## Background
A firm that rents service robots to restaurants needs a robot waiter: a standing woman's figure on wheels that takes dishes from the kitchen to the tables on two trays. Staff change often and handle it roughly. Guests touch it, push it and spill on it. The firm's technician services it on site with hand tools.

## Goals
- Carry 10 kg on the upper tray and 5 kg on the lower.
- Give each tray a flat of at least 300 x 200 mm, between 750 and 1,150 mm above the floor. The lower one takes dishes 100 mm high.
- Travel at 0.7 m/s, and from that speed stop within 0.5 m on the level for anything ahead at floor or tray height.
- Run for 12 hours and recharge within 10.
- Greet guests with lit eyes and a voice, and go home when a guest signals without touching it.
- Let staff take the trays off for washing without tools, and wheel the robot away when it is switched off.
- Let the technician reach battery and fuses without taking the body off.

## Constraints
- Height 1,560 mm, mass 40 kg, at most 650 mm wide and 900 mm long.
- It must turn round within a 1.2 m circle.
- Floors are hard and indoors, with ramps up to 1:12 but no sills. It must hold on a ramp with the power off.
- It must stay standing, loaded or empty, under a steady sideways push of 60 N at 1.3 m.
- It follows the magnetic tape already laid, up to 50 mm wide, and reads RFID cards in the floor at the tables.
- Supply is 24 V, to suit the firm's chargers.
- An emergency stop must be within reach of staff.
- Volume is 200 a year. The maker is a small robot builder without a laminating shop, and hard moulds for large body pieces are out of reach at this volume.

---

**Loads that lean forward**

The trays hang in front of the figure, so the payload pulls it forward. I estimate 46 kg empty, 61 kg loaded. With the trays 322 mm ahead of the axle and the empty robot's centre of mass 28 mm behind it, the loaded centre lies (15 x 322 - 46 x 28) / 61 = 58 mm ahead, about 550 mm up. On a 1:12 ramp the slope pulls with 61 x 9.81 x 0.083 = 50 N. These figures set the base.

**Turning inside 1.2 m**

Two separately driven wheels let the robot turn on the spot. With the axle at the rear and castors in front, the wheels would always carry load, but the tray's corner would sweep a 1.4 m circle. With the axle under the middle it sweeps 1.03 m. I take the middle, on a 400 mm track.

Six bought swivel castors carry most of the weight: a nose pair 226 mm ahead, a wide pair 182 mm ahead and a pair 198 mm behind. Five acetal skids, 7 mm off the floor, catch the robot when it is pushed.

**Keeping the drive wheels down**

With castors ahead and behind, a rigidly mounted wheel would hang about 9 mm clear at the foot of a ramp. So each gearmotor sits on a folded 3 mm steel arm that swings on a pin 120 mm ahead of the axle and 52 mm above the floor. It has 10.5 mm of droop and 9.3 mm of bump, ended by rubber buffers.

The spring's 46 N acts 174 mm from the pin and gives 46 x 174 / 120 = 67 N at the wheel. With the unit's weight that is 93 N, changing by 4.9 N per mm. The low pivot keeps the effect of thrust on wheel load to 52 / 120. At a friction of 0.6 each tyre passes 76 N driving ahead and 44 N braking.

**Motor, gearing and brake**

A 60 W, 3,000 rpm motor gives 0.19 N m. Through 30:1 at 80% that is 4.5 N m, or 120 N from two 150 mm wheels, against 50 N of slope plus rolling drag. At 100 rpm the robot does 0.79 m/s. The gearhead's own bearings carry the wheel.

Spring-applied brakes of 0.1 N m hold 2 x 0.1 x 30 / 0.075 = 80 N. At the foot of the ramp, with the wheels 9 mm down, load falls to 49 N each and the tyres can brake with only 47 N. The robot then straddles the bend and needs at most about 30 N.

**The battery is ballast**

Two 12 V, 20 Ah lead-acid blocks weigh 11.8 kg. A lithium pack of about 4 kg would bring the robot under 40 kg, but would move the loaded centre of mass to 94 mm ahead and 606 mm up. The rear castors would then lift at about 43 N of braking, and a 1 m/s² stop asks 53 N. With lead-acid they stay down to about 110 N, and that stop asks 61 N. I keep the lead, low and centred 188 mm behind the axle, provided the buyer takes the mass.

**A steel skeleton for the trays**

Payload, trays and their frame, about 17.5 kg, put 17.5 x 9.81 x 0.36 = 62 N m on the mast. Two 30 x 30 x 2 steel tubes let the trays dip about 1.5 mm through the mast's bending. One tube would double that and stand in the way of the wiring, which passes through the 40 mm gap between the two.

A welded shoulder bar holds two bent 20 x 2 tubes that run through the arms to the palms. Each takes 86 N at 322 mm, or 28 N m. On a section modulus of 464 mm³ that is 60 MPa, against 235 MPa yield. The shells then need not carry tray load.

**A body without moulds or laminate**

The skirt is 935 mm tall. I vacuum form it in 3 mm ABS and the torso in 2.5 mm, over simple patterns. Splitting skirt, torso and head into front and back lets each half draw off its pattern; the arms split lengthwise. Routed ABS flanges and lugs are bonded in to take screws.

Small pieces with bosses and sculpted rims, such as ears, back cover and stop cup, are sintered in PA12. Metal plates are laser cut, because 200 sets need no dies.

**Trays that stay on and come off**

The formed trays have flats of 384 x 262 and 352 x 238 mm. They rest on rubber strips. Hooks below point forward, so braking drives them home; to free a tray, staff raise it slightly, push it back 11 mm and lift. The lower tray hangs on two folded struts, with about 115 mm clear under the hands' leads.

**Seeing, stopping and greeting**

A range sensor low in the skirt looks 3 m ahead, and one sensor under each side of the upper tray looks 1.2 m ahead at tray height. A tape sensor and a card reader hang 24 mm above the floor. Hand sensors outside the struts take the guest's signal.

The emergency stop is on the right shoulder blade. Its two contacts each drop one of two relays in series, which cuts the drives and sets the brakes while the logic runs on. Two 8 x 8 dot matrices shine through a tinted visor, and a small loudspeaker sits in the belly.

**Wiring**

Power runs from the battery through a 16 A breaker to fused branches on a rail. One loom climbs the mast and branches to head, arms, chest and back, each through its own plug. Motor leads hang in free loops so the arms can swing. Sockets differ in series or number of ways where a wrong supply would do harm.

**Assembly and service**

Castors go under the chassis and drives drop in from above, then come battery, decks, boards and mast. With a test stop and switch plugged in at the waist, the bare base can be driven before it is clothed. Skirt, shoulders and arms, chest, head and back follow, then the tray frame.

Six screws free the rear hatch, which opens onto battery and fuses. Two more release the battery strap, and with its leads unbolted the pack slides out. The magnetic back cover hides the touch panel and brake release.

**Check against the brief**

- Height: met, 1,560 mm. Width and length: met, about 560 and 790 mm. Turning circle: met, 1.03 m.
- Mass: missed, about 46 kg against 40, for the ballast. Will the buyer take 46 kg, or should a lithium pack on a longer and wider base be worked out?
- Payload: to be tested. Away from their bolt holes the arm tubes have a margin of nearly four, but those holes and the shoulder bar's slit ends are the weak places in that path and need a stress sum and a proof load.
- Tray flats, heights (847 and 1,031 mm) and dish room: met.
- Speed: met, 0.79 m/s.
- Stop on the level: 0.79² / 2 = 0.31 m plus the sensors' delay; to be tested.
- Ramp: thrust and parking brake suffice at a friction of 0.6. Going down loaded, the tyres pass 88 N, of which the slope takes 50, so a stop from full speed needs about 0.5 m. The technician therefore lays a floor card 1 m ahead of each ramp's top. It holds the robot to 0.4 m/s until the encoders count it past the foot, and from that speed it stops in 0.4² / (2 x 0.62) = 0.13 m on the slope and at most 0.4² x 61 / (2 x (47 - 30)) = 0.29 m at its foot, plus the sensors' delay.
- Side push: empty is worst. On its skids it should stand up to about 70 N; to be tested. It already rocks onto them at about 30 N.
- Running time: 480 Wh / 12 h allows a mean of 40 W with the pack drained; to be tested. Charging takes 8 h at 2.5 A plus the taper; to be tested.
- 24 V supply: met for the voltage. Each robot comes with a three-pin plug for the firm's charger, its pin 3 joined to minus, which keeps the drives off during charging. The charger must start although a diode hides the battery's voltage from it; to be tested. The firm must still give its chargers' current and end voltage, for lead-acid and a 3 A fuse. If 2.5 A leaves the taper too little of the 10 h, current, fuse and the charging lead's 3 A plug must rise.
- Tape: met, a 160 mm sensor for 50 mm tape. Trays off without tools: met, by their hooks. Access to battery and fuses: met, through a 260 x 412 mm opening.
- Cards, eyes, voice and touch-free signal: all fitted. Reading through the floor's cover, and voice and signal in a full restaurant, are to be tested.
- Spills: not shown. Liquid can enter by the speaker grille and the mouth; a barrier behind both has to be worked out.
- Emergency stop: within reach of staff, but its place is missed. A hard push on it, about 48 N loaded, lifts the rear castors. The button must face upward on the shoulder, so that a push bears down between the castors. Its contacts reach 47 mm behind their panel, and how they clear the shoulder bar, the scarf and the seam between chest and back has to be worked out.
- Wheeling away when off: met only while the release button is held, the breaker is closed and the battery has charge, because the release is electric. Staff switch the robot off at the power button, which leaves the breaker closed, and it stops itself at 22 V, with charge left for the brakes' 2 x 0.2 = 0.4 A. But if it is left on, its logic drains the rest. With a flat pack or an open breaker this need is missed, so the brakes must get a hand release.

Other weak spots: nothing watches the rear and there is no bumper. Nor does anything watch the sides as the trays swing round in a turn on the spot; side sensors must be added. It backs only by remote control, at 0.2 m/s at most and only while a key is held, and it also stops when the radio is silent for 0.2 s. That takes 0.2 x 0.2 + 0.2² / 2 = 0.06 m. The handbook tells whoever holds the key to stand where they see behind it. A collision is felt only as a 30 N step in the motors' thrust; whether that stops it gently enough from full speed is to be tested. The formed skirt may creep, which needs a long test.

The model that follows still has the stop button facing backward. That, the collision test and the other points left open above hold it back from production; the mass waits for the buyer's answer.

design.py (build123d, millimetres) builds the pieces and their assembly, and ends with product, the parts list, where each made piece names the folder of its shop programs. Its other words: bodies: what moves as one, the first standing still; joins: how the copies of a body hold; joints: a tree, each at 0 in the pose drawn; holds_by: the pair that keeps a setting, or hand, or load; loose: taken away before the rest moves; stops: copies that meet at the end of a range; couples: gears, screws, belts and cables; rolls: how it runs on the floor; springs: their two ends; cables: drawn only; order: each copy with the way it comes from, and how far; show: about six seconds of the product at work; along: threaded on before the wire is fixed; in_place: wound, tied or threaded where it sits; carries: the load of its use; yearly: how many are made in a year; spec: the ratings, loads, sizes and flows of such a product; drives: what moves each axis; tools: tool points with their payload; unit: two parts of one bought reducer or screw. Part 1 of 4:

FILE: design.py
"""Two-tray waiter robot, 1,560 high: a rigid figure on a sprung, tape-guided two-wheel base. It faces -y."""
import functools
import math
from bisect import bisect
from itertools import accumulate

from build123d import *


WALL = 2.5
SKIRT_WALL = 3
COVER_WALL = 2
ARM_WALL = 2.6
BOND = 0.15  # glue line of a fitted piece
SEAM = 0.09  # half the glue line of a butt seam
DRY, DRY_SEAM = 1, 0.4  # room between painted shells that come apart: in a lap, and on each side of a butt seam
COAT = 0.1  # paint under a collar or a screw head
BOND_PAD, BEAD = (12, 1.1), 1  # discs of foam tape set the bead of polyurethane under jacket, belt and shield, which takes up the walls' spread
BODICE = (DRY, DRY + WALL)  # inner and outer face over the body's pattern
LINING = BODICE[0] - BOND  # what is bonded into the bodice
OVERLAY = (BODICE[1] + BEAD, BODICE[1] + BEAD + WALL)  # jacket, belt and shield
BODY = (  # z, half width, depth in front, depth behind, fullness
    (-15, 272, 276, 300, 2.05), (100, 278, 282, 305, 2.05), (260, 269, 274, 293, 2.05), (380, 251, 256, 270, 2.05),
    (500, 225, 229, 239, 2.05), (600, 199, 203, 209, 2.05), (780, 146, 153, 151, 2.1), (880, 119, 119, 115, 2.15),
    (940, 106, 101, 96, 2.2), (985, 104, 95, 89, 2.3), (1040, 114, 100, 90, 2.4), (1090, 127, 110, 96, 2.5),
    (1150, 139, 117, 101, 2.6), (1190, 153, 112, 100, 2.5), (1230, 164, 99, 93, 2.4), (1265, 160, 79, 80, 2.35),
    (1286, 141, 64, 68, 2.3), (1301, 105, 53, 56, 2.15), (1311, 69, 47, 49, 2.05), (1325, 48, 43, 44, 2),
    (1345, 42, 42, 42, 2), (1368, 42, 42, 42, 2))
HEM_Z, WAIST_Z, COLLAR_Z, NECK_Z = 25, 960, 1320, 1343
SKIRT_SPAN, TORSO_SPAN = (-15, 1000), (760, 1368)  # the patterns run on past the trim lines
ARMHOLE_X = 147
JACKET_FRONT = ((60, 1330), (30, 1282), (16, 1230), (16, 1190), (26, 1136), (46, 1086), (70, 1050), (102, 1025), (135, 1022), (165, 1030))
JACKET_BACK = ((0, 1062), (45, 1055), (85, 1037), (118, 1022), (165, 1016))
BELT_FRONT_LOW = ((0, 796), (45, 806), (85, 850), (122, 895), (165, 908))
BELT_FRONT_HIGH = ((0, 827), (46, 840), (76, 867), (96, 900), (114, 938), (165, 975))
BELT_BACK_LOW = ((0, 826), (45, 836), (88, 866), (122, 895), (165, 908))
BELT_BACK_HIGH = ((0, 866), (45, 878), (84, 908), (114, 938), (165, 975))
BELT_LAP = 2  # the belt hangs this far below the bodice
SHIELD = ((0, 829), (45, 842), (74, 869), (91, 905), (88, 950), (70, 990), (38, 1012), (0, 1018))
BOND_SPOTS = {  # x and z of the tape discs, on one side
    "jacket": ((45, 1220), (120, 1220), (50, 1140), (92, 1070)), "Belt front-1": ((0, 812), (88, 870)), "Belly shield-1": ((0, 852), (68, 915), (40, 985)),
    "Jacket back-1": ((0, 1170), (88, 1075), (110, 1235)), "Belt back-1": ((0, 846), (80, 881))}
GRILLE_Z, GRILLE_W, GRILLE_H = 912, 88, 70
BUTTON_Z, BUTTON_HOLE, BUTTON_ROOM = 985, 19.2, 32
GAUGE_Z, GAUGE, GAUGE_R, GAUGE_BARS = 1005, (24, 8, 7), 2, 4  # the battery gauge over the lit button
BELLY_WINDOW = (991, 34, 44, 7)  # in the bodice behind button and gauge: z, width, height, corner radius
BACK_COVER_Z, BACK_COVER_W, BACK_COVER_H, BACK_COVER_GAP = 998, 136, 118, 0.5
BACK_DOT_X, BACK_DOT_D = 50, 4
MAGNET, MAGNET_X, MAGNET_BOSS, FINGER_NOTCH = (6, 3), 60, 9.5, 20  # two pairs hold the back cover
HATCH_Z, HATCH_W, HATCH_H, HATCH_R, HATCH_LAP = 274, 260, 412, 14, 10  # opening to the battery, fuses, drivers and boards
HATCH_SCREWS = [(x, HATCH_Z + z) for x in (-144, 144) for z in (-170, 0, 170)]
HATCH_SIDE_LAP = 26
SOCKET_X, SOCKET_Z, SOCKET_HOLE, SOCKET_CAP = -185, 160, 16.2, (20, 7.5, 1.5)  # charging socket; outside, length and floor of its cap
LENS_Z, LENS_PITCH, LENS_D = 186, 24, 14
STRIP_W, STRIP_SPAN = 30, (120, 930)  # strips behind the skirt's seams
SCREEN, SCREEN_PITCH, SCREEN_LEAD_AT, SCREEN_LEAD_HOLE = (104, 50, 7), 94, (14, -8), (22, 12, 3)  # touch panel behind the back cover
PANEL_Y, PANEL_T, PANEL_LAP, PANEL_LEDGE = 70, 2, 6, 6  # it stands in a closed well: its floor, and the rim outside and inside the oval
PANEL_SILL_Z, PANEL_LIP = 966.5, (75, 961)  # the sill clears the waist screws; y and z of its lip, which sheds drips outside the skirt
PANEL_WINDOW, PANEL_WINDOW_RIM, PANEL_BOSS = 84, 4, (8, 9)  # the fascia closes this way to the back screws and loom plugs
FASCIA_W, FASCIA_PLAY = 109, 0.5
RELEASE_UP, RELEASE_D, RELEASE_HEAD, RELEASE_CAP, RELEASE_DEPTH, RELEASE_TRAVEL = 34, 12, (14, 1.5), 8, 16, 1.5  # brake release button over the screen
RELEASE_NUT, RELEASE_TAB, RELEASE_TAB_X = (14, 2), (0.5, 2, 4), 2.5
POWER_Z = 1273
STOP_X, STOP_Y, STOP_Z, STOP_HOLE, STOP_CUP_D = -85, 80, 1170, 22.3, 62  # on the right shoulder blade; latched, the mushroom is still 9 clear of the highest rim
PILOT_HOLE = 2.3  # for 2.9 mm tapping screws

HEAD = (  # rows as for the body
    (1340, 4, 4, 4, 2), (1342, 26, 26, 26, 2), (1349, 48, 50, 48, 2), (1358, 66, 75, 63, 2.15), (1376, 84, 94, 81, 2.3), (1410, 98, 106, 101, 2.3),
    (1452, 103, 110, 111, 2.3), (1498, 99, 105, 107, 2.3), (1533, 80, 85, 86, 2.2), (1553, 48, 50, 51, 2.1), (1559, 20, 21, 21, 2),
    (1560, 4, 4, 4, 2))
HEAD_Z = 1349
VISOR_TOP = ((0, 1486), (45, 1483), (85, 1474))
VISOR_SIDE = ((85, 1474), (84, 1445), (78, 1414), (66, 1404), (35, 1399), (0, 1397))
VISOR_SPAN, VISOR_BACK = (1390, 1494), -42
MOUTH_Z, MOUTH_W, MOUTH_H = 1381, 24, 4
EAR_Z, EAR_X, EAR_D, EAR_H = 1450, 99, 63, 19
EAR_SCREWS, EAR_SEAT, EAR_BOSS = ((10, 0), (-10, 0)), 6.5, (10, 6.4)  # sunk screws that close the head; outside and bore of their bosses
EAR_CLEAT_X, EAR_CLEAT_L = 88, 44

SLEEVE = (  # x, lowest and highest z, half depth; the first rows come from the armhole
    (172, 1155, 1285, 61.5), (190, 1157, 1273, 58), (206, 1160, 1252, 51), (222, 1164, 1228, 38), (235, 1172, 1203, 19), (238, 1180, 1192, 7))
SLEEVE_RIB_X, SLEEVE_RIB_LOW, ARM_LEAD_AT = 149, 1180, (20, 1218)
CUFF_Z, CUFF_ANGLE = 1160, 26  # the sleeve's edge: height at the armhole, rise outward
ARM = (  # in the arm's plane: y and z of the inner side, of the outer side; half width, fullness
    (-42, 1226, 39, 1226, 26, 2.2), (-48, 1180, 41, 1172, 31, 2.2), (-67, 1110, 23, 1090, 33, 2.2), (-81, 1054, 0, 1027, 32, 2.2),
    (-91, 1030, -21, 979, 32, 2.2), (-103, 1021, -57, 954, 32, 2.2), (-130, 1017, -114, 953, 31, 2.2), (-190, 1016, -190, 961, 28, 2.2),
    (-250, 1014, -250, 969, 25, 2.2), (-298, 1016, -298, 968, 32, 2.3), (-345, 1016, -345, 971, 37, 2.3), (-386, 1015, -386, 978, 35, 2.3),
    (-407, 1012, -407, 984, 27, 2.2), (-416, 1006, -416, 990, 16, 2.1), (-418, 1001, -418, 995, 6, 2))
ARM_X, ARM_TURN, ARM_TOP, PALM_Z = 197, 7, 1206, 1016
POST_Y, POST_D, POST_SPIGOT = (-275, -350), 12, 8  # tray posts in the palm
HAND_LEAD_X, HAND_LEAD_Y, HAND_LEAD_HOLE = 35, -322, 10

# ---- Trays
TRAY_WALL = 2.8
TRAY_Y, TRAY_RIM, TRAY_DRAFT, TRAY_BLEND = -322, 11, 26, 6
UPPER_TRAY, UPPER_TRAY_Z = (436, 314, 22, 32), 1028  # width, depth, height, corner radius; underside
LOWER_TRAY, LOWER_TRAY_Z = (400, 286, 18, 34), 844
GRIP_STRIP = (300, 16, 1)  # rubber under the trays
HOOK, HOOK_LIP, HOOK_PLAY = (20, 20, 10), (10, 3), 1  # a tray is held clear of the rubber, drawn forward until its hooks lie 2 under the carrier, and set down
HOOK_LEAD_IN = 2
UPPER_HOOK_X, UPPER_HOOK_Y = 120, (-372, -276)

# ---- Scarf: folds from the chin down, each as y and z in front, y and z behind, half width, fullness, shift. The cloth is drawn as one solid
SCARF = (
    (-62, 1343, 56, 1343, 60, 2, 0), (-72, 1332, 61, 1339, 67, 2, -2), (-78, 1320, 64, 1335, 72, 2, -3), (-92, 1305, 69, 1330, 82, 1.9, -5),
    (-99, 1290, 72, 1325, 85, 1.9, -6), (-113, 1272, 74, 1318, 88, 1.9, -8), (-119, 1254, 73, 1311, 85, 2, -11),
    (-125, 1234, 67, 1303, 78, 2.1, -17), (-113, 1220, 57, 1295, 62, 2.1, -20), (-96, 1214, 48, 1286, 48, 2, -20))
SCARF_KNOT, SCARF_KNOT_AT = (30, 48, 12), ((-74, -18, 1327), (62, -38, 0))  # thickness, length, rounding; place and turn

# ---- Tray frame
CARRIER_T, CARRIER_HALF, CARRIER_Y = 4, 204, (-404, -232)
CARRIER_TOP, UNDER_TRAY_TOP = UPPER_TRAY_Z - GRIP_STRIP[2], LOWER_TRAY_Z - GRIP_STRIP[2]
CARRIER_Z = CARRIER_TOP - CARRIER_T
CARRIER_WINDOW = (80, 100)
TRAY_SENSOR, TRAY_SENSOR_AT, TRAY_SENSOR_PITCH = (34, 16, 12), (147, -428), 24  # they watch the way ahead at the trays' height
TRAY_SENSOR_LENS, TRAY_SENSOR_LENS_X, TRAY_SENSOR_LAMP, TRAY_SENSOR_LAMP_X = 6, 4, 3, 12
STRUT_T, STRUT_W, STRUT_LEAN, STRUT_BLEND = 2, 64, 18, 16
STRUT_FLANGE, STRUT_LEDGE, STRUT_BAR, STRUT_FOOT_Y = 22, 12, 16, (-452, -216)
STRUT_SCREW_X, STRUT_SCREW_Y = 190, (-392, -318, -244)
LEDGE_Z = LOWER_TRAY_Z + LOWER_TRAY[2] - TRAY_WALL - 0.2
UNDER_TRAY_W, UNDER_TRAY_X, UNDER_TRAY_WINDOW = 110, (183, 190, 201), (140, 60)  # lower carrier: floor, knee and end
WAVE_BOX, WAVE_BOX_AT, WAVE_WALL, WAVE_SCREWS = (50, 74, 22), (-318, 979), 3, ((-13, -27), (13, -27))
WAVE_LEAD_UP, WAVE_LEAD_HOLE, WAVE_GROMMET_ROOM = -16, 11, 15

# ---- Chassis
CHASSIS_R, CHASSIS_BACK, CHASSIS_Z, CHASSIS_T = 268, 292, 70, 6
CHASSIS_TOP = CHASSIS_Z + CHASSIS_T
MOTOR_WELL = (14, 40)  # inner end and half width: the gearmotor swings out downward
WHEEL_WELL, WHEEL_WELL_X = (72, 164), 207  # room to draw the wheel off its shaft from below
LEG_SLOT = (10, 40)  # for each leg of a swing arm
HAND_HOLE, HAND_HOLE_Y = (94, 56), -162  # to the range sensor, from below
CASTORS = [(side * x, y) for x, y in ((48, -226), (141, -182), (143, 198)) for side in (1, -1)]  # all swivel just inside the hem; the nose pair straddles the tape
SKIDS = [(0, -255), *[(x, y) for x in (238, -238) for y in (-96, 96)]]  # they catch the robot if it trips or is leant on
SKID_D, SKID_GAP, SKID_NOSE = 25, 7, 5  # clear of the floor, and of the crest of a 1:12 ramp
SKID_L = CHASSIS_Z - SKID_GAP
CLINCH = {6: (11, 4, 8.7), 4: (7.9, 2, 5.4)}  # self-clinching nuts: outside, height, hole
PILLARS = [(x, y) for x in (96, -96) for y in (-92, 92)]
PILLAR_AF, PILLAR_L, UPPER_PILLAR_L, PILLAR_STUD, PILLAR_THREAD = 17, 165, 115, 20, 19
DECK_T = 3
MIDDLE_DECK = ((344, -108, 108), (270, 0, 180))  # each leaf of a deck: width, front and back
TOP_DECK, TOP_DECK_WINDOW = ((400, -108, 116), (160, 0, 198)), (150, 140)
MIDDLE_DECK_Z = CHASSIS_TOP + PILLAR_L
MIDDLE_TOP = MIDDLE_DECK_Z + DECK_T
TOP_DECK_Z = MIDDLE_TOP + UPPER_PILLAR_L
DECK_TOP = TOP_DECK_Z + DECK_T
GROMMET_HOLE, DECK_GROMMET, FLOOR_GROMMET_Y = 30, (132, -68), -102
TAPE_SENSOR, TAPE_SENSOR_Y, TAPE_PITCH = (160, 22), -134, 120
CARD_READER, CARD_READER_Y, READER_PITCH = (70, 50), -56, 48
FLOOR_SENSOR_Z, FLOOR_SENSOR_H = 24, 18
FLOOR_SPACER = (12, CHASSIS_Z - FLOOR_SENSOR_Z - FLOOR_SENSOR_H)
FLOOR_SCREWS = [(s * pitch / 2, y) for pitch, y in ((TAPE_PITCH, TAPE_SENSOR_Y), (READER_PITCH, CARD_READER_Y)) for s in (1, -1)]
BATTERY, BATTERY_Y, BATTERY_SHEET, BATTERY_LIP = (181, 167, 154), 188, 1.5, 12  # two 12 V blocks on their sides, as far behind the axle as the skirt allows
BATTERY_POST_X = 78  # the terminals stand near the ends of each block's lid
STRAP_W, STRAP_SCREW_X = 30, 105  # with these two screws out, cradle and pack slide out through the hatch
BATTERY_PAD, PAD_SQUEEZED = (150, 28, 3), 2
LUG, LUG_R, LUG_HOLE, LUG_X = (50, 44, 20), 268, 34, (236, 250)

# ---- Drive units
TRACK, WHEEL_R, WHEEL_W, TYRE_T = 400, 75, 32, 6
HUB_R, HUB_RIM, HUB_WEB, HUB_BOSS_D, HUB_BOSS_L = WHEEL_R - TYRE_T, 5, 6, 32, 24
HUB_HOLES, HUB_HOLE_D, HUB_HOLE_R = 6, 22, 40
HUB_GROOVE, HUB_GROOVES_Z = (1.5, 3), (8, 24)  # depth and width: they key the tyre
SHAFT_D, KEY_W, KEY_L, KEYWAY_R = 12, 4, 16, 7.8  # DIN 6885 A
GEARHEAD, GEARHEAD_L, PILOT_D, MOTOR_PITCH, GEAR_RATIO = 60, 50, 40, 49.5, 30
MOTOR_W, MOTOR_L, BRAKE_D, BRAKE_L, ENCODER_D, ENCODER_L = 57, 65, 48, 20, 44, 20
MOTOR_FACE_X = 175
WHEEL_X = TRACK / 2 - WHEEL_W / 2
SWING_T, SWING_IN_X, SWING_TOP, SWING_SILL, SWING_BACK, SWING_LEG = 3, 109, 116, 90, 76, 26
PIVOT_Y, PIVOT_Z, PIVOT_D, PIN_PLAY = -120, 52, 10, 0.04  # low and far ahead, so that the drive's torque changes the wheel's load little
PIN_GRIP = MOTOR_FACE_X + SWING_T - SWING_IN_X + 0.6
PIN_HEAD, PIN_TIP = (15, 3), 4
BLOCK, BLOCK_PITCH, BUSH_D = (30, 45, 60.4), 28, 12
DOWEL, DOWEL_X, DOWEL_IN, DOWEL_HOLE = (4, 12), 16, 7, 9  # two set the toe of each wheel
DOWEL_SLIP_HOLE = 4.1  # reamed in the chassis: the dowels are pressed into the block only, and any block goes on any chassis
BLOCK_X = (SWING_IN_X + SWING_T + MOTOR_FACE_X) / 2
SPRING_AT, SPRING_D, SPRING_WIRE, SPRING_COILS, SPRING_FREE = (148, 54), 34, 3, 12, 142
SPRING_POST_D, SPRING_POST_BASE, POST_SLOT = 10, (20, 17.3), (23, 13)
GUIDE_D, GUIDE_L, GUIDE_FLANGE, BUFFER = 20, 106.4, (38, 3), (20, 4)
GUIDE_PILOT = (26, 40)  # centres the top of the spring, and runs out in a taper
SPRING_L = MIDDLE_DECK_Z - GUIDE_FLANGE[1] - SWING_TOP
DROOP, BUMP = 5, 4.5  # degrees: 10.5 mm down and 9.3 up at the wheel; the foot of a 1:12 ramp takes 9, its crest 8

# ---- Mast and arm cores
MAST_W, MAST_WALL, MAST_X, PLATE_T, SHOULDER_PLATE_T = 30, 2, 35, 4, 8
BAR_D, BAR_WALL, BAR_L, SHOULDER_Z = 25, 3, 260, 1235
BAR_SEAT, CORE_PLAY, BAR_SLIT = 82, 0.2, (3, 76)  # a round sleeve, drilled out and slit at each end: the bolts draw it shut on the cores' drawn tube
SADDLE = (16, 6.4, 1.5)  # saddle washer: outside, bore, least thickness
MAST_Y = BAR_D / 2 + SHOULDER_PLATE_T + MAST_W / 2
FOOT_T, FOOT_ARM, FOOT_MIDDLE = 6, 42, (136, 110)
MAST_Z, MAST_TOP = DECK_TOP + FOOT_T, 1218
WAIST_PLATE, FLANGE_T, FLANGE_HOLE = (116, 156, 30), 6, (116, 92, 9)  # the hole: width, depth, y
WAIST_SCREWS = ((32, -63), (-32, -63), (24, 67), (-24, 67))
FLANGE_TOP = WAIST_Z + 0.5
TORSO_FLANGE_Z, TORSO_FLANGE_T = 968, 12  # chest and back are screwed on level, from behind
TORSO_SCREW_Z, BACK_SCREW_X = TORSO_FLANGE_Z + TORSO_FLANGE_T / 2, 10
CHEST_BAR_Y, CHEST_BAR_HALF, TONGUE_PLAY = (-4, MAST_Y - MAST_W / 2), 90, 0.5  # the chest flange bears on the mast, its tongue between the tubes
CHEST_SLEEVE, SLEEVE_HOLE = (8, 5.3, 30), 9  # each passes a mast tube's rear wall and bears on its front wall
BACK_BAR_Y, BACK_WING_Y = (56, 66), 26
ROUTED_R, TORSO_SCREW_HOLE, INSERT_HOLE = 3.2, 6, (6, 11)  # the last takes a heat-set insert M5
WAIST_TOP = FLANGE_TOP - FLANGE_T
WAIST_SOCKET, WAIST_SOCKET_Y, WAIST_SOCKET_PITCH = (70, 14), -18, 84
SHOULDER_PLATE_Z, SHOULDER_BOLT_Z = (1155, 1243), (1168, 1204)
SHOULDER_NOTCH = (40, 36, 12)  # between the mast's tubes: width, height, corner radius
CORE_D, CORE_WALL, CORE_R, CORE_BOLT_X = 20, 2, 40, (66, 114)
CORE_START_X, CORE_ELBOW_Y, CORE_END_Y, CORE_Z = 50, -50, -368, 991
RIB_T, RIB_Z, RIB_Y = 3, 1110, -190
NECK_POST_D, NECK_POST_WALL, NECK_POST_Z = 25, 2, SHOULDER_Z + 8.5  # its foot is coped to the bar
HEAD_FLOOR_D, HEAD_FLOOR_T, EYE_LEAD_HOLE = 98, 5, 15  # the eyes' plugs pass the holes
SPIGOT_D, SPIGOT_L, SPIGOT_FLANGE = 20.6, 40, (50, 8)
SPIGOT_Z = HEAD_Z - HEAD_FLOOR_T - SPIGOT_FLANGE[1]
NECK_POST_L = SPIGOT_Z - NECK_POST_Z
NECK_SCREW_Z, NECK_ACCESS = 1328, 12
CLEAT_T, FORK_Z, FORK_SCREW = 8, 1327, (24, 1332)
HEAD_SCREWS = ((0, 18), (14, -12), (-14, -12))

# ---- Eyes: two dot-matrix modules behind the unbroken visor
EYE_X, EYE_BOARD_Z = 34, 1445
MATRIX, MATRIX_ROWS, DOT_PITCH, DOT_D, DOT_T = (38, 38, 7), 27.94, 4.75, 3.7, 0.3
EYE_ARC = ("........", "...###..", "..#####.", ".##..###", ".#....##", "#.....##", "........", "........")  # the right eye's lit dots, from the front
MASK_OUT = -WALL - COVER_WALL - 2 * BOND  # a black mask lines the visor
EYE_BRACKET_T, EYE_BRACKET_Y = 2, -72

# ---- Electrics
BOARD_T = 1.6
JST = {"VH": (3.96, 3.9, 8.5, 10.9, 16.5), "XH": (2.5, 4.9, 5.8, 7, 10), "PH": (2, 3.9, 4.5, 6, 8)}  # pitch, length over the pins' span, depth, height without and with the plug
MAIN_BOARD, MAIN_AT = (146, 76), (0, 157)
CONVERTER_BOARD, CONVERTER_AT = (70, 100), (-160, 10)
VOICE_BOARD, VOICE_AT = (56, 70), (160, 10)
RADIO_BOARD, RADIO_AT = (70, 50), (152, 85)
EYE_BOARD, EYE_HOLES, EYE_SOCKET = (50, 60), ((-20, 25), (20, 25)), ("PH4", 0, -24)
BOARD_HOLE_IN, POWER_PIN_HOLE = 5, 1.7
DECK_BOARDS = ((MAIN_BOARD, MAIN_AT), (CONVERTER_BOARD, CONVERTER_AT), (VOICE_BOARD, VOICE_AT), (RADIO_BOARD, RADIO_AT))
# Sockets by series and ways: VH carries 24 V, XH 12 V and PH 5 V, and those of one size have their supply on the same pins.
MAIN_ROW_Y, MAIN_SIDE_AT = 29, (56, 15)
MAIN_SOCKETS = {name: (kind, x, y) for y, row in (
    (MAIN_ROW_Y, (("radio", "PH4", -56), ("right arm", "PH4", -42), ("stop", "XH7", -23), ("eyes", "PH4", -4), ("button", "XH4", 11), ("screen", "XH4", 27),
                  ("left arm", "PH4", 42), ("voice", "PH4", 56))),
    (-MAIN_ROW_Y, (("supply", "XH6", -53), ("right drive", "XH5", -34), ("relay", "XH8", -12), ("range", "XH4", 8), ("reader", "XH4", 23), ("tape", "XH4", 38),
                   ("left drive", "XH5", 54))),
    (MAIN_SIDE_AT[1], (("charger", "XH2", -MAIN_SIDE_AT[0]), ("program", "PH6", MAIN_SIDE_AT[0])))) for name, kind, x in row}
CONVERTER_SOCKETS = {"battery": ("VH2", -12, 43), "switch": ("VH4", 10, 43), "logic": ("XH6", 0, -43)}
VOICE_SOCKETS = {"main": ("PH4", 0, -28), "speaker": ("PH2", 0, 28)}
RADIO_SOCKETS = {"main": ("PH4", -12, -18)}
DRIVER, DRIVER_AT, DRIVER_PITCH = (76, 116, 30), (52, -5), (56, 128)
RAIL_L, RAIL_Y, RAIL_PITCH, RAIL_H = 232, 165, 218, 7.5  # top-hat rail, EN 60715; its screws stand beside the battery
BREAKER_X, FUSE_X, LOGIC_FUSE_X, RELAYS_X, PRECHARGE_X, BRAKE_RELAY_X, COMMON_X, CHARGE_FUSE_X, DIODE_X = 95, 76, 57, (33, 4), -17, -30, -51, -75, -94
TERMINAL_Y, TERMINAL_H, POLE_PITCH = 31, 42, 9
LOOM_WAYS = {"left arm": 4, "right arm": 4, "head": 4, "chest": 5, "screen": 6, "back": 8, "charger": 3}  # only the three 5 V branches share a size
LOOM_PITCH, LOOM_RIM, LOOM_DEPTH, LOOM_L, LOOM_PLUG = 2, 3, 9, 16, (7, 8)  # in-line connectors; the plug's length inside and outside
LOOM_LOW_Z, LOOM_HIGH_Z, LOOM_LOW_X, CHARGE_LOOM_AT = 1000, 1080, 30, (-123, 150)
LEAD_PLUG, LEAD_PLUG_IN, LEAD_BOSS = (6, 20), 5, (9, 6)  # slim enough to be drawn through an arm
RANGE_PITCH, PAD_D, PAD_T, SPEAKER_PITCH, SPEAKER_BACK = 64, 14, 8, 42, 12

# ---- Short-trail swivel castor
CASTOR_D = 50  # wheel diameter
CASTOR_W = 20  # tread width
CASTOR_H = 70  # total height, floor to plate top
CASTOR_PL = 54  # plate length
CASTOR_PW = 54  # plate width
CASTOR_PT = 2  # plate thickness
CASTOR_HX = 40  # bolt holes apart, along the plate's length
CASTOR_HY = 40  # bolt holes apart, along its width
CASTOR_HOLE = 6.2  # bolt hole
CASTOR_OFF = 15  # axle behind the swivel axis
CASTOR_HUB = 25  # hub length, between the fork's legs
CASTOR_AXLE = 6  # riveted axle
CASTOR_T = 2  # fork sheet thickness
CASTOR_RACE = 40  # diameter of the swivel bearing
CASTOR_RH = 8  # height of the swivel bearing

# ---- Board standoff
STANDOFF_M = 3  # both threads, major diameter
STANDOFF_PITCH = 0.5  # thread pitch
STANDOFF_L = 8  # length of the hexagon, the height that it gives
STANDOFF_STUD = 6  # stud length
STANDOFF_AF = 5.5  # width across flats
STANDOFF_DEPTH = 6  # female thread depth

# ---- Charging inlet GX16
INLET_RING = 3  # pins on the circle
INLET_MID = 0  # pins in the middle, 0 or 1
INLET_PC = 7.6  # pins' circle
INLET_PIND = 2  # pin diameter
INLET_THREAD = 16  # thread, pitch 1 mm
INLET_FRONT = 11.5  # from the panel's back to the front end
INLET_FLANGE = 19  # flange diameter
INLET_FT = 2.5  # flange thickness
INLET_REAR = 16  # diameter behind the flange
INLET_BACK = 7.5  # from the panel's back to the insert's end
INLET_CUP = 4.5  # length of the solder cups
INLET_L = 23.5  # length overall
INLET_INSIDE = 13.2  # bore for the plug
INLET_NUT = 18  # nut across flats
INLET_NUTT = 2  # nut thickness

# ---- Lit push button
BUTTON_BARREL = 19  # barrel thread, major diameter
BUTTON_HEAD = 22  # head diameter
BUTTON_HEAD_H = 2  # head height
BUTTON_BUTTON = 14.5  # button diameter
BUTTON_RAISE = 0.3  # how far the button stands above the head
BUTTON_TRAVEL = 2.5  # button travel
BUTTON_THREAD_L = 16  # threaded length behind the panel's front
BUTTON_DEPTH = 30  # depth behind the panel's front, without the tabs
BUTTON_TABS = [[-4.75, 0], [0, 0], [4.75, 0], [0, -4.75], [0, 4.75]]  # tabs' places, x and y
BUTTON_TAB_L = 7  # tab length
BUTTON_NUT = 22  # nut across flats
BUTTON_PANEL = 2  # panel thickness for which the nut is drawn
BUTTON_RING = [16.9]  # diameter of the light ring, on lit sizes

# ---- Emergency stop
STOP_D = 22  # threaded body in the hole
STOP_COLLAR = 29.5  # collar diameter
STOP_COLLAR_H = 11  # collar height
STOP_HEAD = 40  # mushroom head diameter
STOP_HEAD_H = 19  # head height
STOP_RISE = 39  # head's top above the panel, without a key
STOP_TRAVEL = 5  # travel to the latch
STOP_KEY_D = 0  # lock barrel in the head, 0 for twist release
STOP_PANEL = 2  # panel thickness that it is drawn for
STOP_MAX_PANEL = 5  # thickest panel
STOP_NUT = 29  # fixing ring diameter
STOP_NUT_H = 6  # fixing ring height
STOP_DEEP = 47  # depth behind the panel's front, without solder tabs
STOP_BLOCK_W = 10  # width of one contact block
STOP_BLOCK_L = 38  # length of the contact blocks
STOP_BLOCKS = 2  # contact blocks side by side
STOP_SCREW = 5.5  # head of a terminal screw, turned from behind (0: solder tabs)
STOP_TERM_W = 0  # solder tab's width (0: screw terminals)
STOP_TERM_T = 0  # solder tab's thickness
STOP_TERM_L = 0  # solder tab's length


# ======== Patterns of the figure

LOW = (Align.CENTER, Align.CENTER, Align.MIN)
HIGH = (Align.CENTER, Align.CENTER, Align.MAX)
FRONT, BACK = -1, 1
FAR = 2000


@functools.cache
def fair_curve(rows):
    """A batten through the rows: gives the row at 0 to 1 of its length."""
    steps = [math.dist(a[:4], b[:4]) for a, b in zip(rows, rows[1:])]
    rates = [[(v - u) / h for u, v in zip(a, b)] for a, b, h in zip(rows, rows[1:], steps)]
    slopes, run = [rates[0], *rates], [0, *accumulate(steps)]
    for _ in range(30):
        inner = [[(k * (3 * p - s) + h * (3 * q - t)) / (2 * (h + k)) for p, q, s, t in zip(a, b, c, d)]
                 for a, b, c, d, h, k in zip(rates, rates[1:], slopes, slopes[2:], steps, steps[1:])]
        slopes = [[(3 * r - s) / 2 for r, s in zip(rates[0], slopes[1])], *inner, [(3 * r - s) / 2 for r, s in zip(rates[-1], slopes[-2])]]

    def row(share):
        k = min(max(bisect(run, share * run[-1]), 1), len(steps)) - 1
        t, h = (share * run[-1] - run[k]) / steps[k], steps[k]
        return [(1 + 2 * t) * (1 - t) ** 2 * a + t * (1 - t) ** 2 * h * p + t * t * (3 - 2 * t) * b + t * t * (t - 1) * h * q
                for a, b, p, q in zip(rows[k], rows[k + 1], slopes[k], slopes[k + 1])]
    return row


def faired(rows, count, start=0.0, end=1.0):
    return [fair_curve(rows)(start + (end - start) * k / (count - 1)) for k in range(count)]


def body_share(z):
    low, high = 0.0, 1.0
    for _ in range(40):
        middle = (low + high) / 2
        low, high = (middle, high) if fair_curve(BODY)(middle)[0] < z else (low, middle)
    return low


def oval(fullness, count):
    """Points round a unit oval: fullness 2 is a circle, 3 nearly a rounded square."""
    turns = [math.pi / 2 + 2 * math.pi * (k + 0.5) / count for k in range(count)]
    return [(math.cos(t) / r, math.sin(t) / r) for t in turns
            for r in [(abs(math.cos(t)) ** fullness + abs(math.sin(t)) ** fullness) ** (1 / fullness)]]


def level_rings(rows, count):
    return [[Vector(half * u, (back if v > 0 else front) * v, z) for u, v in oval(fullness, count)] for z, half, front, back, fullness in rows]


def slanted_rings(rows, count):
    return [[Vector(sum(aside) + half * u, (y0 + y1 + (y1 - y0) * v) / 2, (z0 + z1 + (z1 - z0) * v) / 2) for u, v in oval(fullness, count)]
            for y0, z0, y1, z1, half, fullness, *aside in rows]


def lofted(rings, out, closed_end=False, one_side=False):
    """The solid through the rings, its skin moved outward by out; a closed end moves with it."""
    wires, last = [], len(rings) - 1
    for i, ring in enumerate(rings):
        count, middle = len(ring), sum(ring, Vector()) / len(ring)
        normals = [(ring[(j + 1) % count] - ring[j - 1]).cross(rings[min(i + 1, last)][j] - rings[max(i - 1, 0)][j]).normalized() for j in range(count)]
        if i == 0:
            way = math.copysign(1, normals[0].dot(ring[0] - middle))
        points = [p + n * (way * out) for p, n in zip(ring, normals)]
        if i in (0, last):
            axis = (ring[0] - middle).cross(ring[count // 4] - middle).normalized() * way
            level = out if closed_end and i else sum((p - middle).dot(axis) for p in points) / count
            points = [p + axis * (level - (p - middle).dot(axis)) for p in points]
        if one_side:
            points = points[count // 2 - 3:] + points[:3]
            wires.append(Wire([Edge.make_spline(points, parameters=list(range(len(points)))), Edge.make_line(points[-1], points[0])]))
        else:
            wires.append(Wire([Edge.make_spline(points, periodic=True, parameters=list(range(count + 1)))]))
    return Solid.make_loft(wires)


@functools.cache
def skirt_skin(out):
    return lofted(level_rings(faired(BODY, 22, *map(body_share, SKIRT_SPAN)), 32), out)


@functools.cache
def torso_skin(out):
    return lofted(level_rings(faired(BODY, 44, *map(body_share, TORSO_SPAN)), 32), out)


@functools.cache
def head_skin(out):
    return lofted(level_rings(faired(HEAD, 26), 24), out, closed_end=True)


@functools.cache
def arm_skin(out):
    return lofted(slanted_rings(faired(ARM, 40, 0, 0.94) + faired(ARM, 6, 0.955, 1), 20), out, closed_end=True, one_side=True)


@functools.cache
def sleeve_skin(out):
    """Grows out of the jacket's armhole and closes toward the outside of the arm."""
    hole = (torso_skin(OVERLAY[1]) & room(x=(ARMHOLE_X, FAR), z=(WAIST_Z, FAR))).faces().filter_by(Plane.YZ)[0]
    box = hole.bounding_box()
    low, high, half, y = box.min.Z, box.max.Z, box.size.Y / 2, box.center().Y
    outline = [hole.outer_wire().position_at(k / 28) for k in range(28)]
    rows = ((ARMHOLE_X - 10, low - 1.5, high + 1, half + 1), (ARMHOLE_X, low, high, half), *SLEEVE)
    return lofted([[Vector(x, y + (p.Y - y) * depth / half, z0 + (p.Z - low) * (z1 - z0) / (high - low)) for p in outline]
                   for x, z0, z1, depth in faired(rows, 14)], out, closed_end=True)


def room(x=(-FAR, FAR), y=(-FAR, FAR), z=(-FAR, FAR)):
    """The block between trim planes."""
    (x0, x1), (y0, y1), (z0, z1) = sorted(x), sorted(y), sorted(z)
    return Solid.make_box(x1 - x0, y1 - y0, z1 - z0, Plane((x0, y0, z0)))


def on_body(x, z, side, out):
    """The place over the body's pattern at x and z, on its FRONT or BACK, out from the skin; its z points outward."""
    def point(x, z):
        _, half, front, back, fullness = fair_curve(BODY)(body_share(z))
        return Vector(x, side * (back if side == BACK else front) * (1 - abs(x / half) ** fullness) ** (1 / fullness), z)
    across = point(x + 1, z) - point(x - 1, z)
    normal = (point(x, z + 1) - point(x, z - 1)).cross(across).normalized() * side
    return Plane(point(x, z) + normal * out, across * -side, normal).location


def both_sides(half):
    return [(-x, z) for x, z in half[:0:-1]] + list(half)


def above(half, lift=0):
    """Seen from the front: what lies above a symmetric trim line."""
    points = [(x, z + lift) for x, z in both_sides(half)]
    with BuildSketch(Plane.XZ) as outline:
        with BuildLine():
            Spline(*points)
            Polyline(points[-1], (points[-1][0], FAR), (points[0][0], FAR), points[0])
        make_face()
    return outline.sketch


def front_oval(z, width, height):
    with BuildSketch(Plane.XZ) as outline:
        with Locations((0, z)):
            Ellipse(width / 2, height / 2)
    return outline.sketch


def front_window(z, width, height, radius):
    with BuildSketch(Plane.XZ) as outline:
        with Locations((0, z)):
            RectangleRounded(width, height, radius)
    return outline.sketch


def back_oval(grow=0):
    return front_oval(BACK_COVER_Z, BACK_COVER_W + 2 * grow, BACK_COVER_H + 2 * grow)


def stop_circle(d):
    with BuildSketch(Plane.XZ) as outline:
        with Locations((STOP_X, STOP_Z)):
            Circle(d / 2)
    return outline.sketch


def gauge_outline():
    return front_window(GAUGE_Z, GAUGE[0] + 2 * BOND, GAUGE[1] + 2 * BOND, GAUGE_R + BOND)


def hatch_outline():
    return front_window(HATCH_Z, HATCH_W + 2 * HATCH_SIDE_LAP, HATCH_H + 2 * HATCH_LAP, HATCH_R + HATCH_LAP)


def jacket_outline():
    with BuildSketch(Plane.XZ) as outline:
        with BuildLine():
            Spline(*JACKET_FRONT)
            Polyline(JACKET_FRONT[-1], (JACKET_FRONT[-1][0], JACKET_FRONT[0][1]), JACKET_FRONT[0])
        make_face()
    return outline.sketch


def shield_outline():
    with BuildSketch(Plane.XZ) as outline:
        with BuildLine():
            Spline(*both_sides(SHIELD)[1:], periodic=True)
        make_face()
    return outline.sketch


def visor_outline():
    with BuildSketch(Plane.XZ) as outline:
        with BuildLine():
            Spline(*both_sides(VISOR_TOP))
            Spline(*both_sides(VISOR_SIDE[::-1]))
        make_face()
        fillet(outline.vertices(), 3.5)
    return outline.sketch


def mouth_outline():
    with BuildSketch(Plane.XZ) as outline:
        with Locations((0, MOUTH_Z)):
            SlotOverall(MOUTH_W, MOUTH_H)
    return outline.sketch


def trim(outline, mode):
    extrude(outline, amount=FAR / 4, both=True, mode=mode)


def drill(places, d, depth=20):
    with Locations(*places):
        Cylinder(d / 2, depth, mode=Mode.SUBTRACT)


# ======== Shells

NECK_ACCESS_AT = Location((0, 50, NECK_SCREW_Z), (-90, 0, 0))
FORK_FIXINGS = [on_body(s * FORK_SCREW[0], FORK_SCREW[1], BACK, 0) for s in (1, -1)]
PANEL_AT = Location((0, PANEL_Y, BACK_COVER_Z), (-90, 0, 0))
SCREEN_AT = PANEL_AT * Pos(0, 0, PANEL_T)
RELEASE_AT = SCREEN_AT * Pos(0, -RELEASE_UP)
PANEL_FIXINGS = [PANEL_AT * Pos(s * SCREEN_PITCH / 2, 0) for s in (1, -1)]
COVER_MAGNETS = [PANEL_AT * Pos(s * MAGNET_X, 0) for s in (1, -1)]
FINGER_NOTCH_AT = Pos(0, 0, BACK_COVER_H / 2 - 3) * PANEL_AT
GAUGE_AT = Location((0, on_body(0, GAUGE_Z, FRONT, OVERLAY[1]).position.Y, GAUGE_Z), (90, 0, 0))
RANGE_AT = on_body(0, LENS_Z, FRONT, 0)
LENSES = [RANGE_AT * Pos(0, s * LENS_PITCH / 2) for s in (1, -1)]
HAND_LEAD_AT = Location((HAND_LEAD_X, HAND_LEAD_Y, CORE_Z), (0, 90, 0))


def make_skirt_front():
    with BuildPart() as skirt:
        add(skirt_skin(0))
        add(room(y=(-FAR, -SEAM), z=(HEM_Z, WAIST_Z)), mode=Mode.INTERSECT)
        add(skirt_skin(-SKIRT_WALL), mode=Mode.SUBTRACT)
        trim(front_oval(GRILLE_Z, GRILLE_W + 2, GRILLE_H + 2), Mode.SUBTRACT)
        drill(LENSES, LENS_D)
    return skirt.part


def make_skirt_back():
    with BuildPart() as skirt:
        add(skirt_skin(0))
        add(room(y=(SEAM, FAR), z=(HEM_Z, WAIST_Z)), mode=Mode.INTERSECT)
        add(skirt_skin(-SKIRT_WALL), mode=Mode.SUBTRACT)
        trim(front_window(HATCH_Z, HATCH_W, HATCH_H, HATCH_R), Mode.SUBTRACT)
        drill([on_body(x, z, BACK, 0) for x, z in HATCH_SCREWS], 3.4)
        drill([on_body(SOCKET_X, SOCKET_Z, BACK, 0)], SOCKET_HOLE)
    return skirt.part


def make_seam_strip():
    with BuildPart() as strip:
        add(skirt_skin(-SKIRT_WALL - BOND))
        add(room(x=(0, FAR), y=(-STRIP_W / 2, STRIP_W / 2), z=STRIP_SPAN), mode=Mode.INTERSECT)
        add(skirt_skin(-SKIRT_WALL - BOND - COVER_WALL), mode=Mode.SUBTRACT)
    return strip.part


def make_hatch():
    with BuildPart() as hatch:
        extrude(hatch_outline(), amount=FAR, dir=(0, BACK, 0))
        add(skirt_skin(SEAM + COVER_WALL), mode=Mode.INTERSECT)
        add(skirt_skin(SEAM), mode=Mode.SUBTRACT)
        drill([on_body(x, z, BACK, 0) for x, z in HATCH_SCREWS], 3.4)
    return hatch.part


def torso_half(side, layer, outline, top=NECK_Z):
    """The front or back of a layer over the torso, inside an outline and between the armholes."""
    with BuildPart() as half:
        extrude(outline, amount=FAR / 4, both=True)
        add(room(x=(-ARMHOLE_X, ARMHOLE_X), y=(side * DRY_SEAM, side * FAR), z=(0, top)), mode=Mode.INTERSECT)
        add(torso_skin(layer[1]), mode=Mode.INTERSECT)
        add(torso_skin(layer[0]), mode=Mode.SUBTRACT)
    return half.part


def make_bodice_front():
    with BuildPart() as bodice:
        add(torso_half(FRONT, BODICE, above(BELT_FRONT_LOW, BELT_LAP)))
        trim(front_oval(GRILLE_Z, GRILLE_W + 2, GRILLE_H + 2), Mode.SUBTRACT)
        trim(front_window(*BELLY_WINDOW), Mode.SUBTRACT)
    return bodice.part


def make_bodice_back():
    with BuildPart() as bodice:
        add(torso_half(BACK, BODICE, above(BELT_BACK_LOW, BELT_LAP)))
        trim(stop_circle(STOP_CUP_D + 2 * BOND), Mode.SUBTRACT)
        trim(back_oval(), Mode.SUBTRACT)
        drill(FORK_FIXINGS, 3.4)
        drill([on_body(0, POWER_Z, BACK, 0)], BUTTON_ROOM)
        drill([NECK_ACCESS_AT], NECK_ACCESS, 30)
    return bodice.part


@functools.cache
def make_jacket_left():
    return torso_half(FRONT, OVERLAY, jacket_outline(), COLLAR_Z)


def mirrored(part):
    with BuildPart() as other:
        add(part)
        mirror(about=Plane.YZ, mode=Mode.REPLACE)
    return other.part


def make_jacket_right():
    return mirrored(make_jacket_left())


def make_jacket_back():
    with BuildPart() as jacket:
        add(torso_half(BACK, OVERLAY, above(JACKET_BACK), COLLAR_Z))
        trim(stop_circle(STOP_CUP_D + 2 * BOND), Mode.SUBTRACT)
        drill([on_body(0, POWER_Z, BACK, 0)], BUTTON_HOLE)
    return jacket.part


def make_belt_front():
    return torso_half(FRONT, OVERLAY, above(BELT_FRONT_LOW) - above(BELT_FRONT_HIGH))


def make_belt_back():
    return torso_half(BACK, OVERLAY, above(BELT_BACK_LOW) - above(BELT_BACK_HIGH))


def make_belly_shield():
    with BuildPart() as shield:
        add(torso_half(FRONT, OVERLAY, shield_outline()))
        trim(front_oval(GRILLE_Z, GRILLE_W, GRILLE_H), Mode.SUBTRACT)
        trim(gauge_outline(), Mode.SUBTRACT)
        drill([on_body(0, BUTTON_Z, FRONT, 0)], BUTTON_HOLE)
    return shield.part


def make_back_cover():
    with BuildPart() as cover:
        extrude(back_oval(-BACK_COVER_GAP), amount=FAR / 4, dir=(0, BACK, 0))
        add(torso_skin(BODICE[0]), mode=Mode.SUBTRACT)
        with Locations(*COVER_MAGNETS):
            Cylinder(MAGNET_BOSS / 2, 20, align=LOW)
        add(torso_skin(BODICE[1]), mode=Mode.INTERSECT)
        drill(COVER_MAGNETS, MAGNET[0] + 0.2, 2 * MAGNET[1])
        drill([FINGER_NOTCH_AT], FINGER_NOTCH, FAR)
        drill([on_body(BACK_DOT_X, BACK_COVER_Z, BACK, BODICE[1])], BACK_DOT_D, 3 * WALL)
    return cover.part


def make_panel_frame():  # a well for the touch panel, with a ledge for the back cover
    with BuildPart() as well:
        extrude(back_oval(-PANEL_LEDGE), amount=FAR / 4, dir=(0, BACK, 0))
        add(room(y=(PANEL_Y, FAR), z=(PANEL_SILL_Z, FAR)), mode=Mode.INTERSECT)
    with BuildPart() as window:
        extrude(back_oval(-PANEL_LEDGE - PANEL_WINDOW_RIM), amount=FAR / 4, dir=(0, BACK, 0))
        add(room(x=(-PANEL_WINDOW / 2, PANEL_WINDOW / 2), z=(PANEL_SILL_Z + PANEL_T, FAR)), mode=Mode.INTERSECT)
    with BuildPart() as frame:
        extrude(back_oval(PANEL_LAP), amount=FAR / 4, dir=(0, BACK, 0))
        add(room(y=(PANEL_Y - PANEL_T, FAR), z=(PANEL_LIP[1], FAR)), mode=Mode.INTERSECT)
        add(room(y=(0, PANEL_LIP[0]), z=(0, PANEL_SILL_Z - PANEL_T)), mode=Mode.SUBTRACT)
        add(torso_skin(LINING), mode=Mode.INTERSECT)
        with Locations(*PANEL_FIXINGS):
            Cylinder(PANEL_BOSS[0] / 2, PANEL_BOSS[1], align=HIGH)
        with Locations(*COVER_MAGNETS):
            Cylinder(MAGNET_BOSS / 2, MAGNET[1] + PANEL_T, align=HIGH)
            Cylinder(MAGNET_BOSS / 2 + BACK_COVER_GAP, FAR / 4, align=LOW, mode=Mode.SUBTRACT)
        with Locations(Pos(0, 0, -PANEL_LEDGE) * FINGER_NOTCH_AT):
            Cylinder(FINGER_NOTCH / 2, FAR / 4, align=LOW, mode=Mode.SUBTRACT)
        add(well.part, mode=Mode.SUBTRACT)
        add(window.part, mode=Mode.SUBTRACT)
        drill(COVER_MAGNETS, MAGNET[0] + 0.2, 2 * MAGNET[1])
        drill(PANEL_FIXINGS, PILOT_HOLE, 2 * PANEL_BOSS[1])
    return frame.part

def make_panel_fascia():
    inset = PANEL_LEDGE + FASCIA_PLAY
    with BuildPart() as fascia:
        with BuildSketch():
            Ellipse(BACK_COVER_W / 2 - inset, BACK_COVER_H / 2 - inset)
            with Locations((0, BACK_COVER_Z - PANEL_SILL_Z - FASCIA_PLAY)):
                Rectangle(FASCIA_W, FAR, align=(Align.CENTER, Align.MAX), mode=Mode.INTERSECT)
            with Locations(SCREEN_LEAD_AT):
                RectangleRounded(*SCREEN_LEAD_HOLE, mode=Mode.SUBTRACT)
            holes(pair(SCREEN_PITCH / 2, 0), 3.4)
            holes([(0, -RELEASE_UP)], RELEASE_D + 0.2)
        extrude(amount=PANEL_T)
    return fascia.part


def make_stop_cup():
    with BuildPart() as cup:
        with Locations(Location((STOP_X, STOP_Y - STOP_PANEL, STOP_Z), (-90, 0, 0))):
            Cylinder(STOP_CUP_D / 2, 2 * STOP_RISE, align=LOW)
            with Locations((0, 0, STOP_PANEL)):
                Cylinder(STOP_CUP_D / 2 - COVER_WALL, FAR, align=LOW, mode=Mode.SUBTRACT)
        fillet(cup.edges().filter_by(GeomType.CIRCLE).group_by(Axis.Y)[1], 3)
        trim(stop_circle(STOP_HOLE), Mode.SUBTRACT)
        add(torso_skin(OVERLAY[1]), mode=Mode.INTERSECT)
    return cup.part


def ear_holes(side):
    return [Location((s * (EAR_X + 4), side * EAR_SCREWS[0][0], EAR_Z), (0, s * 90, 0)) for s in (1, -1)]


def head_half(side):
    with BuildPart() as half:
        add(head_skin(0))
        add(room(y=(side * SEAM, side * FAR), z=(HEAD_Z + SEAM, FAR)), mode=Mode.INTERSECT)
        add(head_skin(-WALL), mode=Mode.SUBTRACT)
        drill(ear_holes(side), 3.4)
    return half.part


def make_head_front():
    with BuildPart() as face:
        add(head_half(FRONT))
        trim(visor_outline(), Mode.SUBTRACT)
        trim(mouth_outline(), Mode.SUBTRACT)
    return face.part


def make_head_back():
    return head_half(BACK)


def face_layer(out):
    with BuildPart() as layer:
        add(head_skin(out))
        add(room(y=(-FAR, VISOR_BACK), z=VISOR_SPAN), mode=Mode.INTERSECT)
        add(head_skin(out - COVER_WALL), mode=Mode.SUBTRACT)
    return layer.part


def make_visor():
    return face_layer(-WALL - BOND)


def eye_window(x):
    return Pos(x, 0, 0) * front_window(EYE_BOARD_Z, MATRIX[0] + 2 * DRY, MATRIX[1] + 2 * DRY, 2.2)


def make_eye_mask():
    with BuildPart() as mask:
        add(face_layer(MASK_OUT))
        for side in SIDES:
            trim(eye_window(side * EYE_X), Mode.SUBTRACT)
    return mask.part


def ear_form(out):
    flank = out * math.sqrt(2)
    with BuildPart() as form:
        with BuildSketch(Plane.XZ) as profile:
            Polygon((0, 0), (EAR_D / 2 + flank, 0), (EAR_D / 2 + flank - EAR_H - out, EAR_H + out), (0, EAR_H + out), align=None)
            fillet(profile.vertices().group_by(Axis.Y)[-1].sort_by(Axis.X)[-1], 18 + out)
        revolve(axis=Axis.Z)
    return form.part


def make_ear():
    with BuildPart() as hollow:
        add(ear_form(-COVER_WALL))
        drill(EAR_SCREWS, EAR_BOSS[0], FAR)
    with BuildPart() as ear:
        add(ear_form(0))
        add(hollow.part, mode=Mode.SUBTRACT)
        with Locations(*[(x, y, EAR_H) for x, y in EAR_SCREWS]):
            CounterBoreHole(1.7, EAR_BOSS[1] / 2, EAR_H - EAR_SEAT)
        add(EARS[0].inverse() * head_skin(2 * SEAM), mode=Mode.SUBTRACT)
    return ear.part


CUFF = Plane((ARMHOLE_X, 0, CUFF_Z), z_dir=(-math.sin(math.radians(CUFF_ANGLE)), 0, math.cos(math.radians(CUFF_ANGLE))))


@functools.cache
def make_sleeve_left():
    with BuildPart() as sleeve:
        add(sleeve_skin(0))
        add(room(x=(ARMHOLE_X + DRY, FAR)), mode=Mode.INTERSECT)
        split(bisect_by=CUFF)
        add(sleeve_skin(-COVER_WALL), mode=Mode.SUBTRACT)
    return sleeve.part


def make_sleeve_right():
    return mirrored(make_sleeve_left())


@functools.cache
def make_arm_shell_a():
    """The outer half of the left arm and the inner half of the right one."""
    with BuildPart() as half:
        add(arm_skin(0))
        add(room(x=(SEAM, FAR), z=(0, ARM_TOP)), mode=Mode.INTERSECT)
        add(arm_skin(-ARM_WALL), mode=Mode.SUBTRACT)
        drill([(0, y, PALM_Z) for y in POST_Y], POST_D + 0.5)
        drill([HAND_LEAD_AT], HAND_LEAD_HOLE)
    return half.part


def make_arm_shell_b():
    return mirrored(make_arm_shell_a())


def dish(width, depth, height, radius, draft, blend):
    """A drafted block with a blended floor: its mouth on z = 0, its floor above."""
    with BuildPart() as block:
        with BuildSketch():
            RectangleRounded(width, depth, radius)
        extrude(amount=height, taper=draft)
        fillet(block.edges().group_by(Axis.Z)[-1], blend)
    return block.part


def tray_form(size, out):
    """The tray's top face (out 0) or underside (out TRAY_WALL) as a solid, bottom up, its rim's top on z = 0."""
    width, depth, height, radius = size
    inset = TRAY_RIM + (TRAY_WALL - out) * math.tan(math.radians(45 - TRAY_DRAFT / 2))
    with BuildPart() as form:
        with Locations((0, 0, out)):
            add(dish(width - 2 * inset, depth - 2 * inset, height - TRAY_WALL, radius - inset, TRAY_DRAFT, TRAY_BLEND + out))
            Box(width + 20, depth + 20, 10, align=HIGH)
        fillet(form.faces().filter_by(Plane.XY).sort_by(Axis.Z)[1].inner_wires()[0].edges(), 2 * TRAY_WALL - out)
    return form.part


def tray(size):
    with BuildPart() as part:
        with BuildSketch():
            RectangleRounded(size[0], size[1], size[3])
        extrude(amount=size[2] + 1)
        add(tray_form(size, TRAY_WALL), mode=Mode.INTERSECT)
        add(tray_form(size, 0), mode=Mode.SUBTRACT)
    return part.part


def make_upper_tray():
    return tray(UPPER_TRAY)


def make_lower_tray():
    return tray(LOWER_TRAY)


def make_tray_hook():
    with BuildPart() as hook:
        with BuildSketch():
            with Locations((0, -HOOK_LIP[0] / 2)):
                RectangleRounded(HOOK[0], HOOK[1] + HOOK_LIP[0], 3)
        extrude(amount=HOOK[2])
        add(room(y=(-FAR, -HOOK[1] / 2), z=(HOOK_LIP[1], FAR)), mode=Mode.SUBTRACT)
        with BuildSketch(Plane.YZ), Locations((-HOOK[1] / 2 - HOOK_LIP[0], HOOK_LIP[1])):
            RegularPolygon(HOOK_LEAD_IN, 4)
        extrude(amount=HOOK[0], both=True, mode=Mode.SUBTRACT)
    return hook.part


def make_scarf():
    thickness, length, rounding = SCARF_KNOT
    with BuildPart() as knot:
        Cylinder(thickness / 2, length)
        fillet(knot.edges().filter_by(GeomType.CIRCLE), rounding)
    with BuildPart() as scarf:
        add(lofted(slanted_rings(faired(SCARF, 36), 16), 0))
        with Locations(Location(*SCARF_KNOT_AT)):
            add(knot.part)
        add(torso_skin(OVERLAY[1] + SEAM), mode=Mode.SUBTRACT)
    return scarf.part


GRILLE_AT = on_body(0, GRILLE_Z, FRONT, OVERLAY[1])
SPEAKER_AT = GRILLE_AT * Pos(0, 0, -SPEAKER_BACK)


def make_speaker_grille():
    with BuildPart() as grille:
        add(torso_half(FRONT, OVERLAY, front_oval(GRILLE_Z, GRILLE_W - 2 * BOND, GRILLE_H - 2 * BOND)))
        with Locations(SPEAKER_AT), GridLocations(SPEAKER_PITCH, SPEAKER_PITCH, 2, 2):
            Cylinder(3.2, SPEAKER_BACK - 2.6, align=LOW)
            Cylinder(1.15, 8, align=LOW, mode=Mode.SUBTRACT)
        with Locations(GRILLE_AT):
            for radius, count in ((0, 1), (7, 6), (14, 12), (21, 18)):
                with PolarLocations(radius, count):
                    Cylinder(2.2, 16, mode=Mode.SUBTRACT)
    return grille.part


# ======== Chassis and drive

SIDES = (1, -1)  # the robot's left and right


def pair(x, y):
    return [(x, y), (-x, y)]


def corners(width, depth, x=0, y=0):
    return [(x + a * width / 2, y + b * depth / 2) for a in SIDES for b in SIDES]


def board_holes(size, x=0, y=0):
    return corners(size[0] - 2 * BOARD_HOLE_IN, size[1] - 2 * BOARD_HOLE_IN, x, y)


def holes(places, d):
    with Locations(*places):
        Circle(d / 2, mode=Mode.SUBTRACT)


def turned(*profile):
    """The half section (radius, z) of a round piece, to be revolved about z."""
    with BuildSketch(Plane.XZ) as section:
        Polygon(*profile, align=None)
    return section.sketch


def folded(plane, line, t):
    """The section of a sheet folded along its middle line, with an inside radius of one thickness."""
    with BuildSketch(plane) as section:
        with BuildLine():
            FilletPolyline(*line, radius=1.5 * t)
        trace(line_width=t)
    return section.sketch


CASTOR_BOLTS = [p for at in CASTORS for p in corners(CASTOR_HY, CASTOR_HX, *at)]
BLOCK_SCREWS = corners(2 * BLOCK_X, BLOCK_PITCH, 0, PIVOT_Y)
BLOCK_DOWELS = [(x + s * DOWEL_X, y - s * BLOCK_PITCH / 2) for x, y in pair(BLOCK_X, PIVOT_Y) for s in SIDES]
DRIVER_SCREWS = [p for at in pair(*DRIVER_AT) for p in corners(*DRIVER_PITCH, *at)]
RAIL_SCREWS = pair(RAIL_PITCH / 2, RAIL_Y)
DECK_NUTS = DRIVER_SCREWS + RAIL_SCREWS
DECK_STANDOFFS = [p for size, at in DECK_BOARDS for p in board_holes(size, *at)]
STRAP_SCREWS = pair(STRAP_SCREW_X, BATTERY_Y)


def make_chassis():
    with BuildPart() as chassis:
        with BuildSketch():
            with BuildLine():
                CenterArc((0, 0), CHASSIS_R, 180, 180)
                add(Edge.make_ellipse(CHASSIS_R, CHASSIS_BACK, start_angle=0, end_angle=180))
            make_face()
            with Locations(*pair((MOTOR_WELL[0] + TRACK / 2) / 2, 0)):
                RectangleRounded(TRACK / 2 - MOTOR_WELL[0], 2 * MOTOR_WELL[1], 8, mode=Mode.SUBTRACT)
            with Locations(*pair(WHEEL_WELL_X, 0)):
                RectangleRounded(*WHEEL_WELL, 6, mode=Mode.SUBTRACT)
            with Locations(*[p for x, _ in SWING_LINE[1:3] for p in pair(x, PIVOT_Y)]):
                RectangleRounded(*LEG_SLOT, 3, mode=Mode.SUBTRACT)
            with Locations((0, BATTERY_Y)):
                RectangleRounded(BATTERY[0] - 50, BATTERY[1] - 50, 20, mode=Mode.SUBTRACT)
            with Locations((0, HAND_HOLE_Y)):
                RectangleRounded(*HAND_HOLE, 25, mode=Mode.SUBTRACT)
            holes(CASTOR_BOLTS, CLINCH[6][2])
            holes(BLOCK_SCREWS + pair(*SPRING_AT), 6.6)
            holes(BLOCK_DOWELS, DOWEL_SLIP_HOLE)
            holes(PILLARS + SKIDS, 9)
            holes([(0, FLOOR_GROMMET_Y)], GROMMET_HOLE)
            holes(LUG_SCREWS, 6)
            holes(STRAP_SCREWS + FLOOR_SCREWS, 4)  # M4
        extrude(amount=CHASSIS_T)
    return chassis.part


def deck_outline(leaves):
    with BuildSketch() as outline:
        for width, front, back in leaves:
            with Locations((0, (front + back) / 2)):
                Rectangle(width, back - front)
        fillet(outline.vertices(), 10)
        holes(PILLARS, 8.5)
        holes(pair(*DECK_GROMMET), GROMMET_HOLE)
    return outline.sketch


def make_middle_deck():
    with BuildPart() as deck:
        with BuildSketch():
            add(deck_outline(MIDDLE_DECK))
            holes(pair(*SPRING_AT), 5.5)
            holes(DECK_NUTS, CLINCH[4][2])
        extrude(amount=DECK_T)
    return deck.part


def make_top_deck():
    with BuildPart() as deck:
        with BuildSketch():
            add(deck_outline(TOP_DECK))
            RectangleRounded(*TOP_DECK_WINDOW, 20, mode=Mode.SUBTRACT)
            holes(DECK_STANDOFFS, 3.4)
        extrude(amount=DECK_T)
    return deck.part


def tapped(place, d, pitch, depth):
    """A blind thread down from a place, its core hole three pitches deeper."""
    with Locations(place):
        Cylinder(d / 2, depth, align=HIGH, mode=Mode.SUBTRACT)
        Cylinder((d - pitch) / 2, depth + 3 * pitch, align=HIGH, mode=Mode.SUBTRACT)


UNDER = Rot(180, 0, 0)
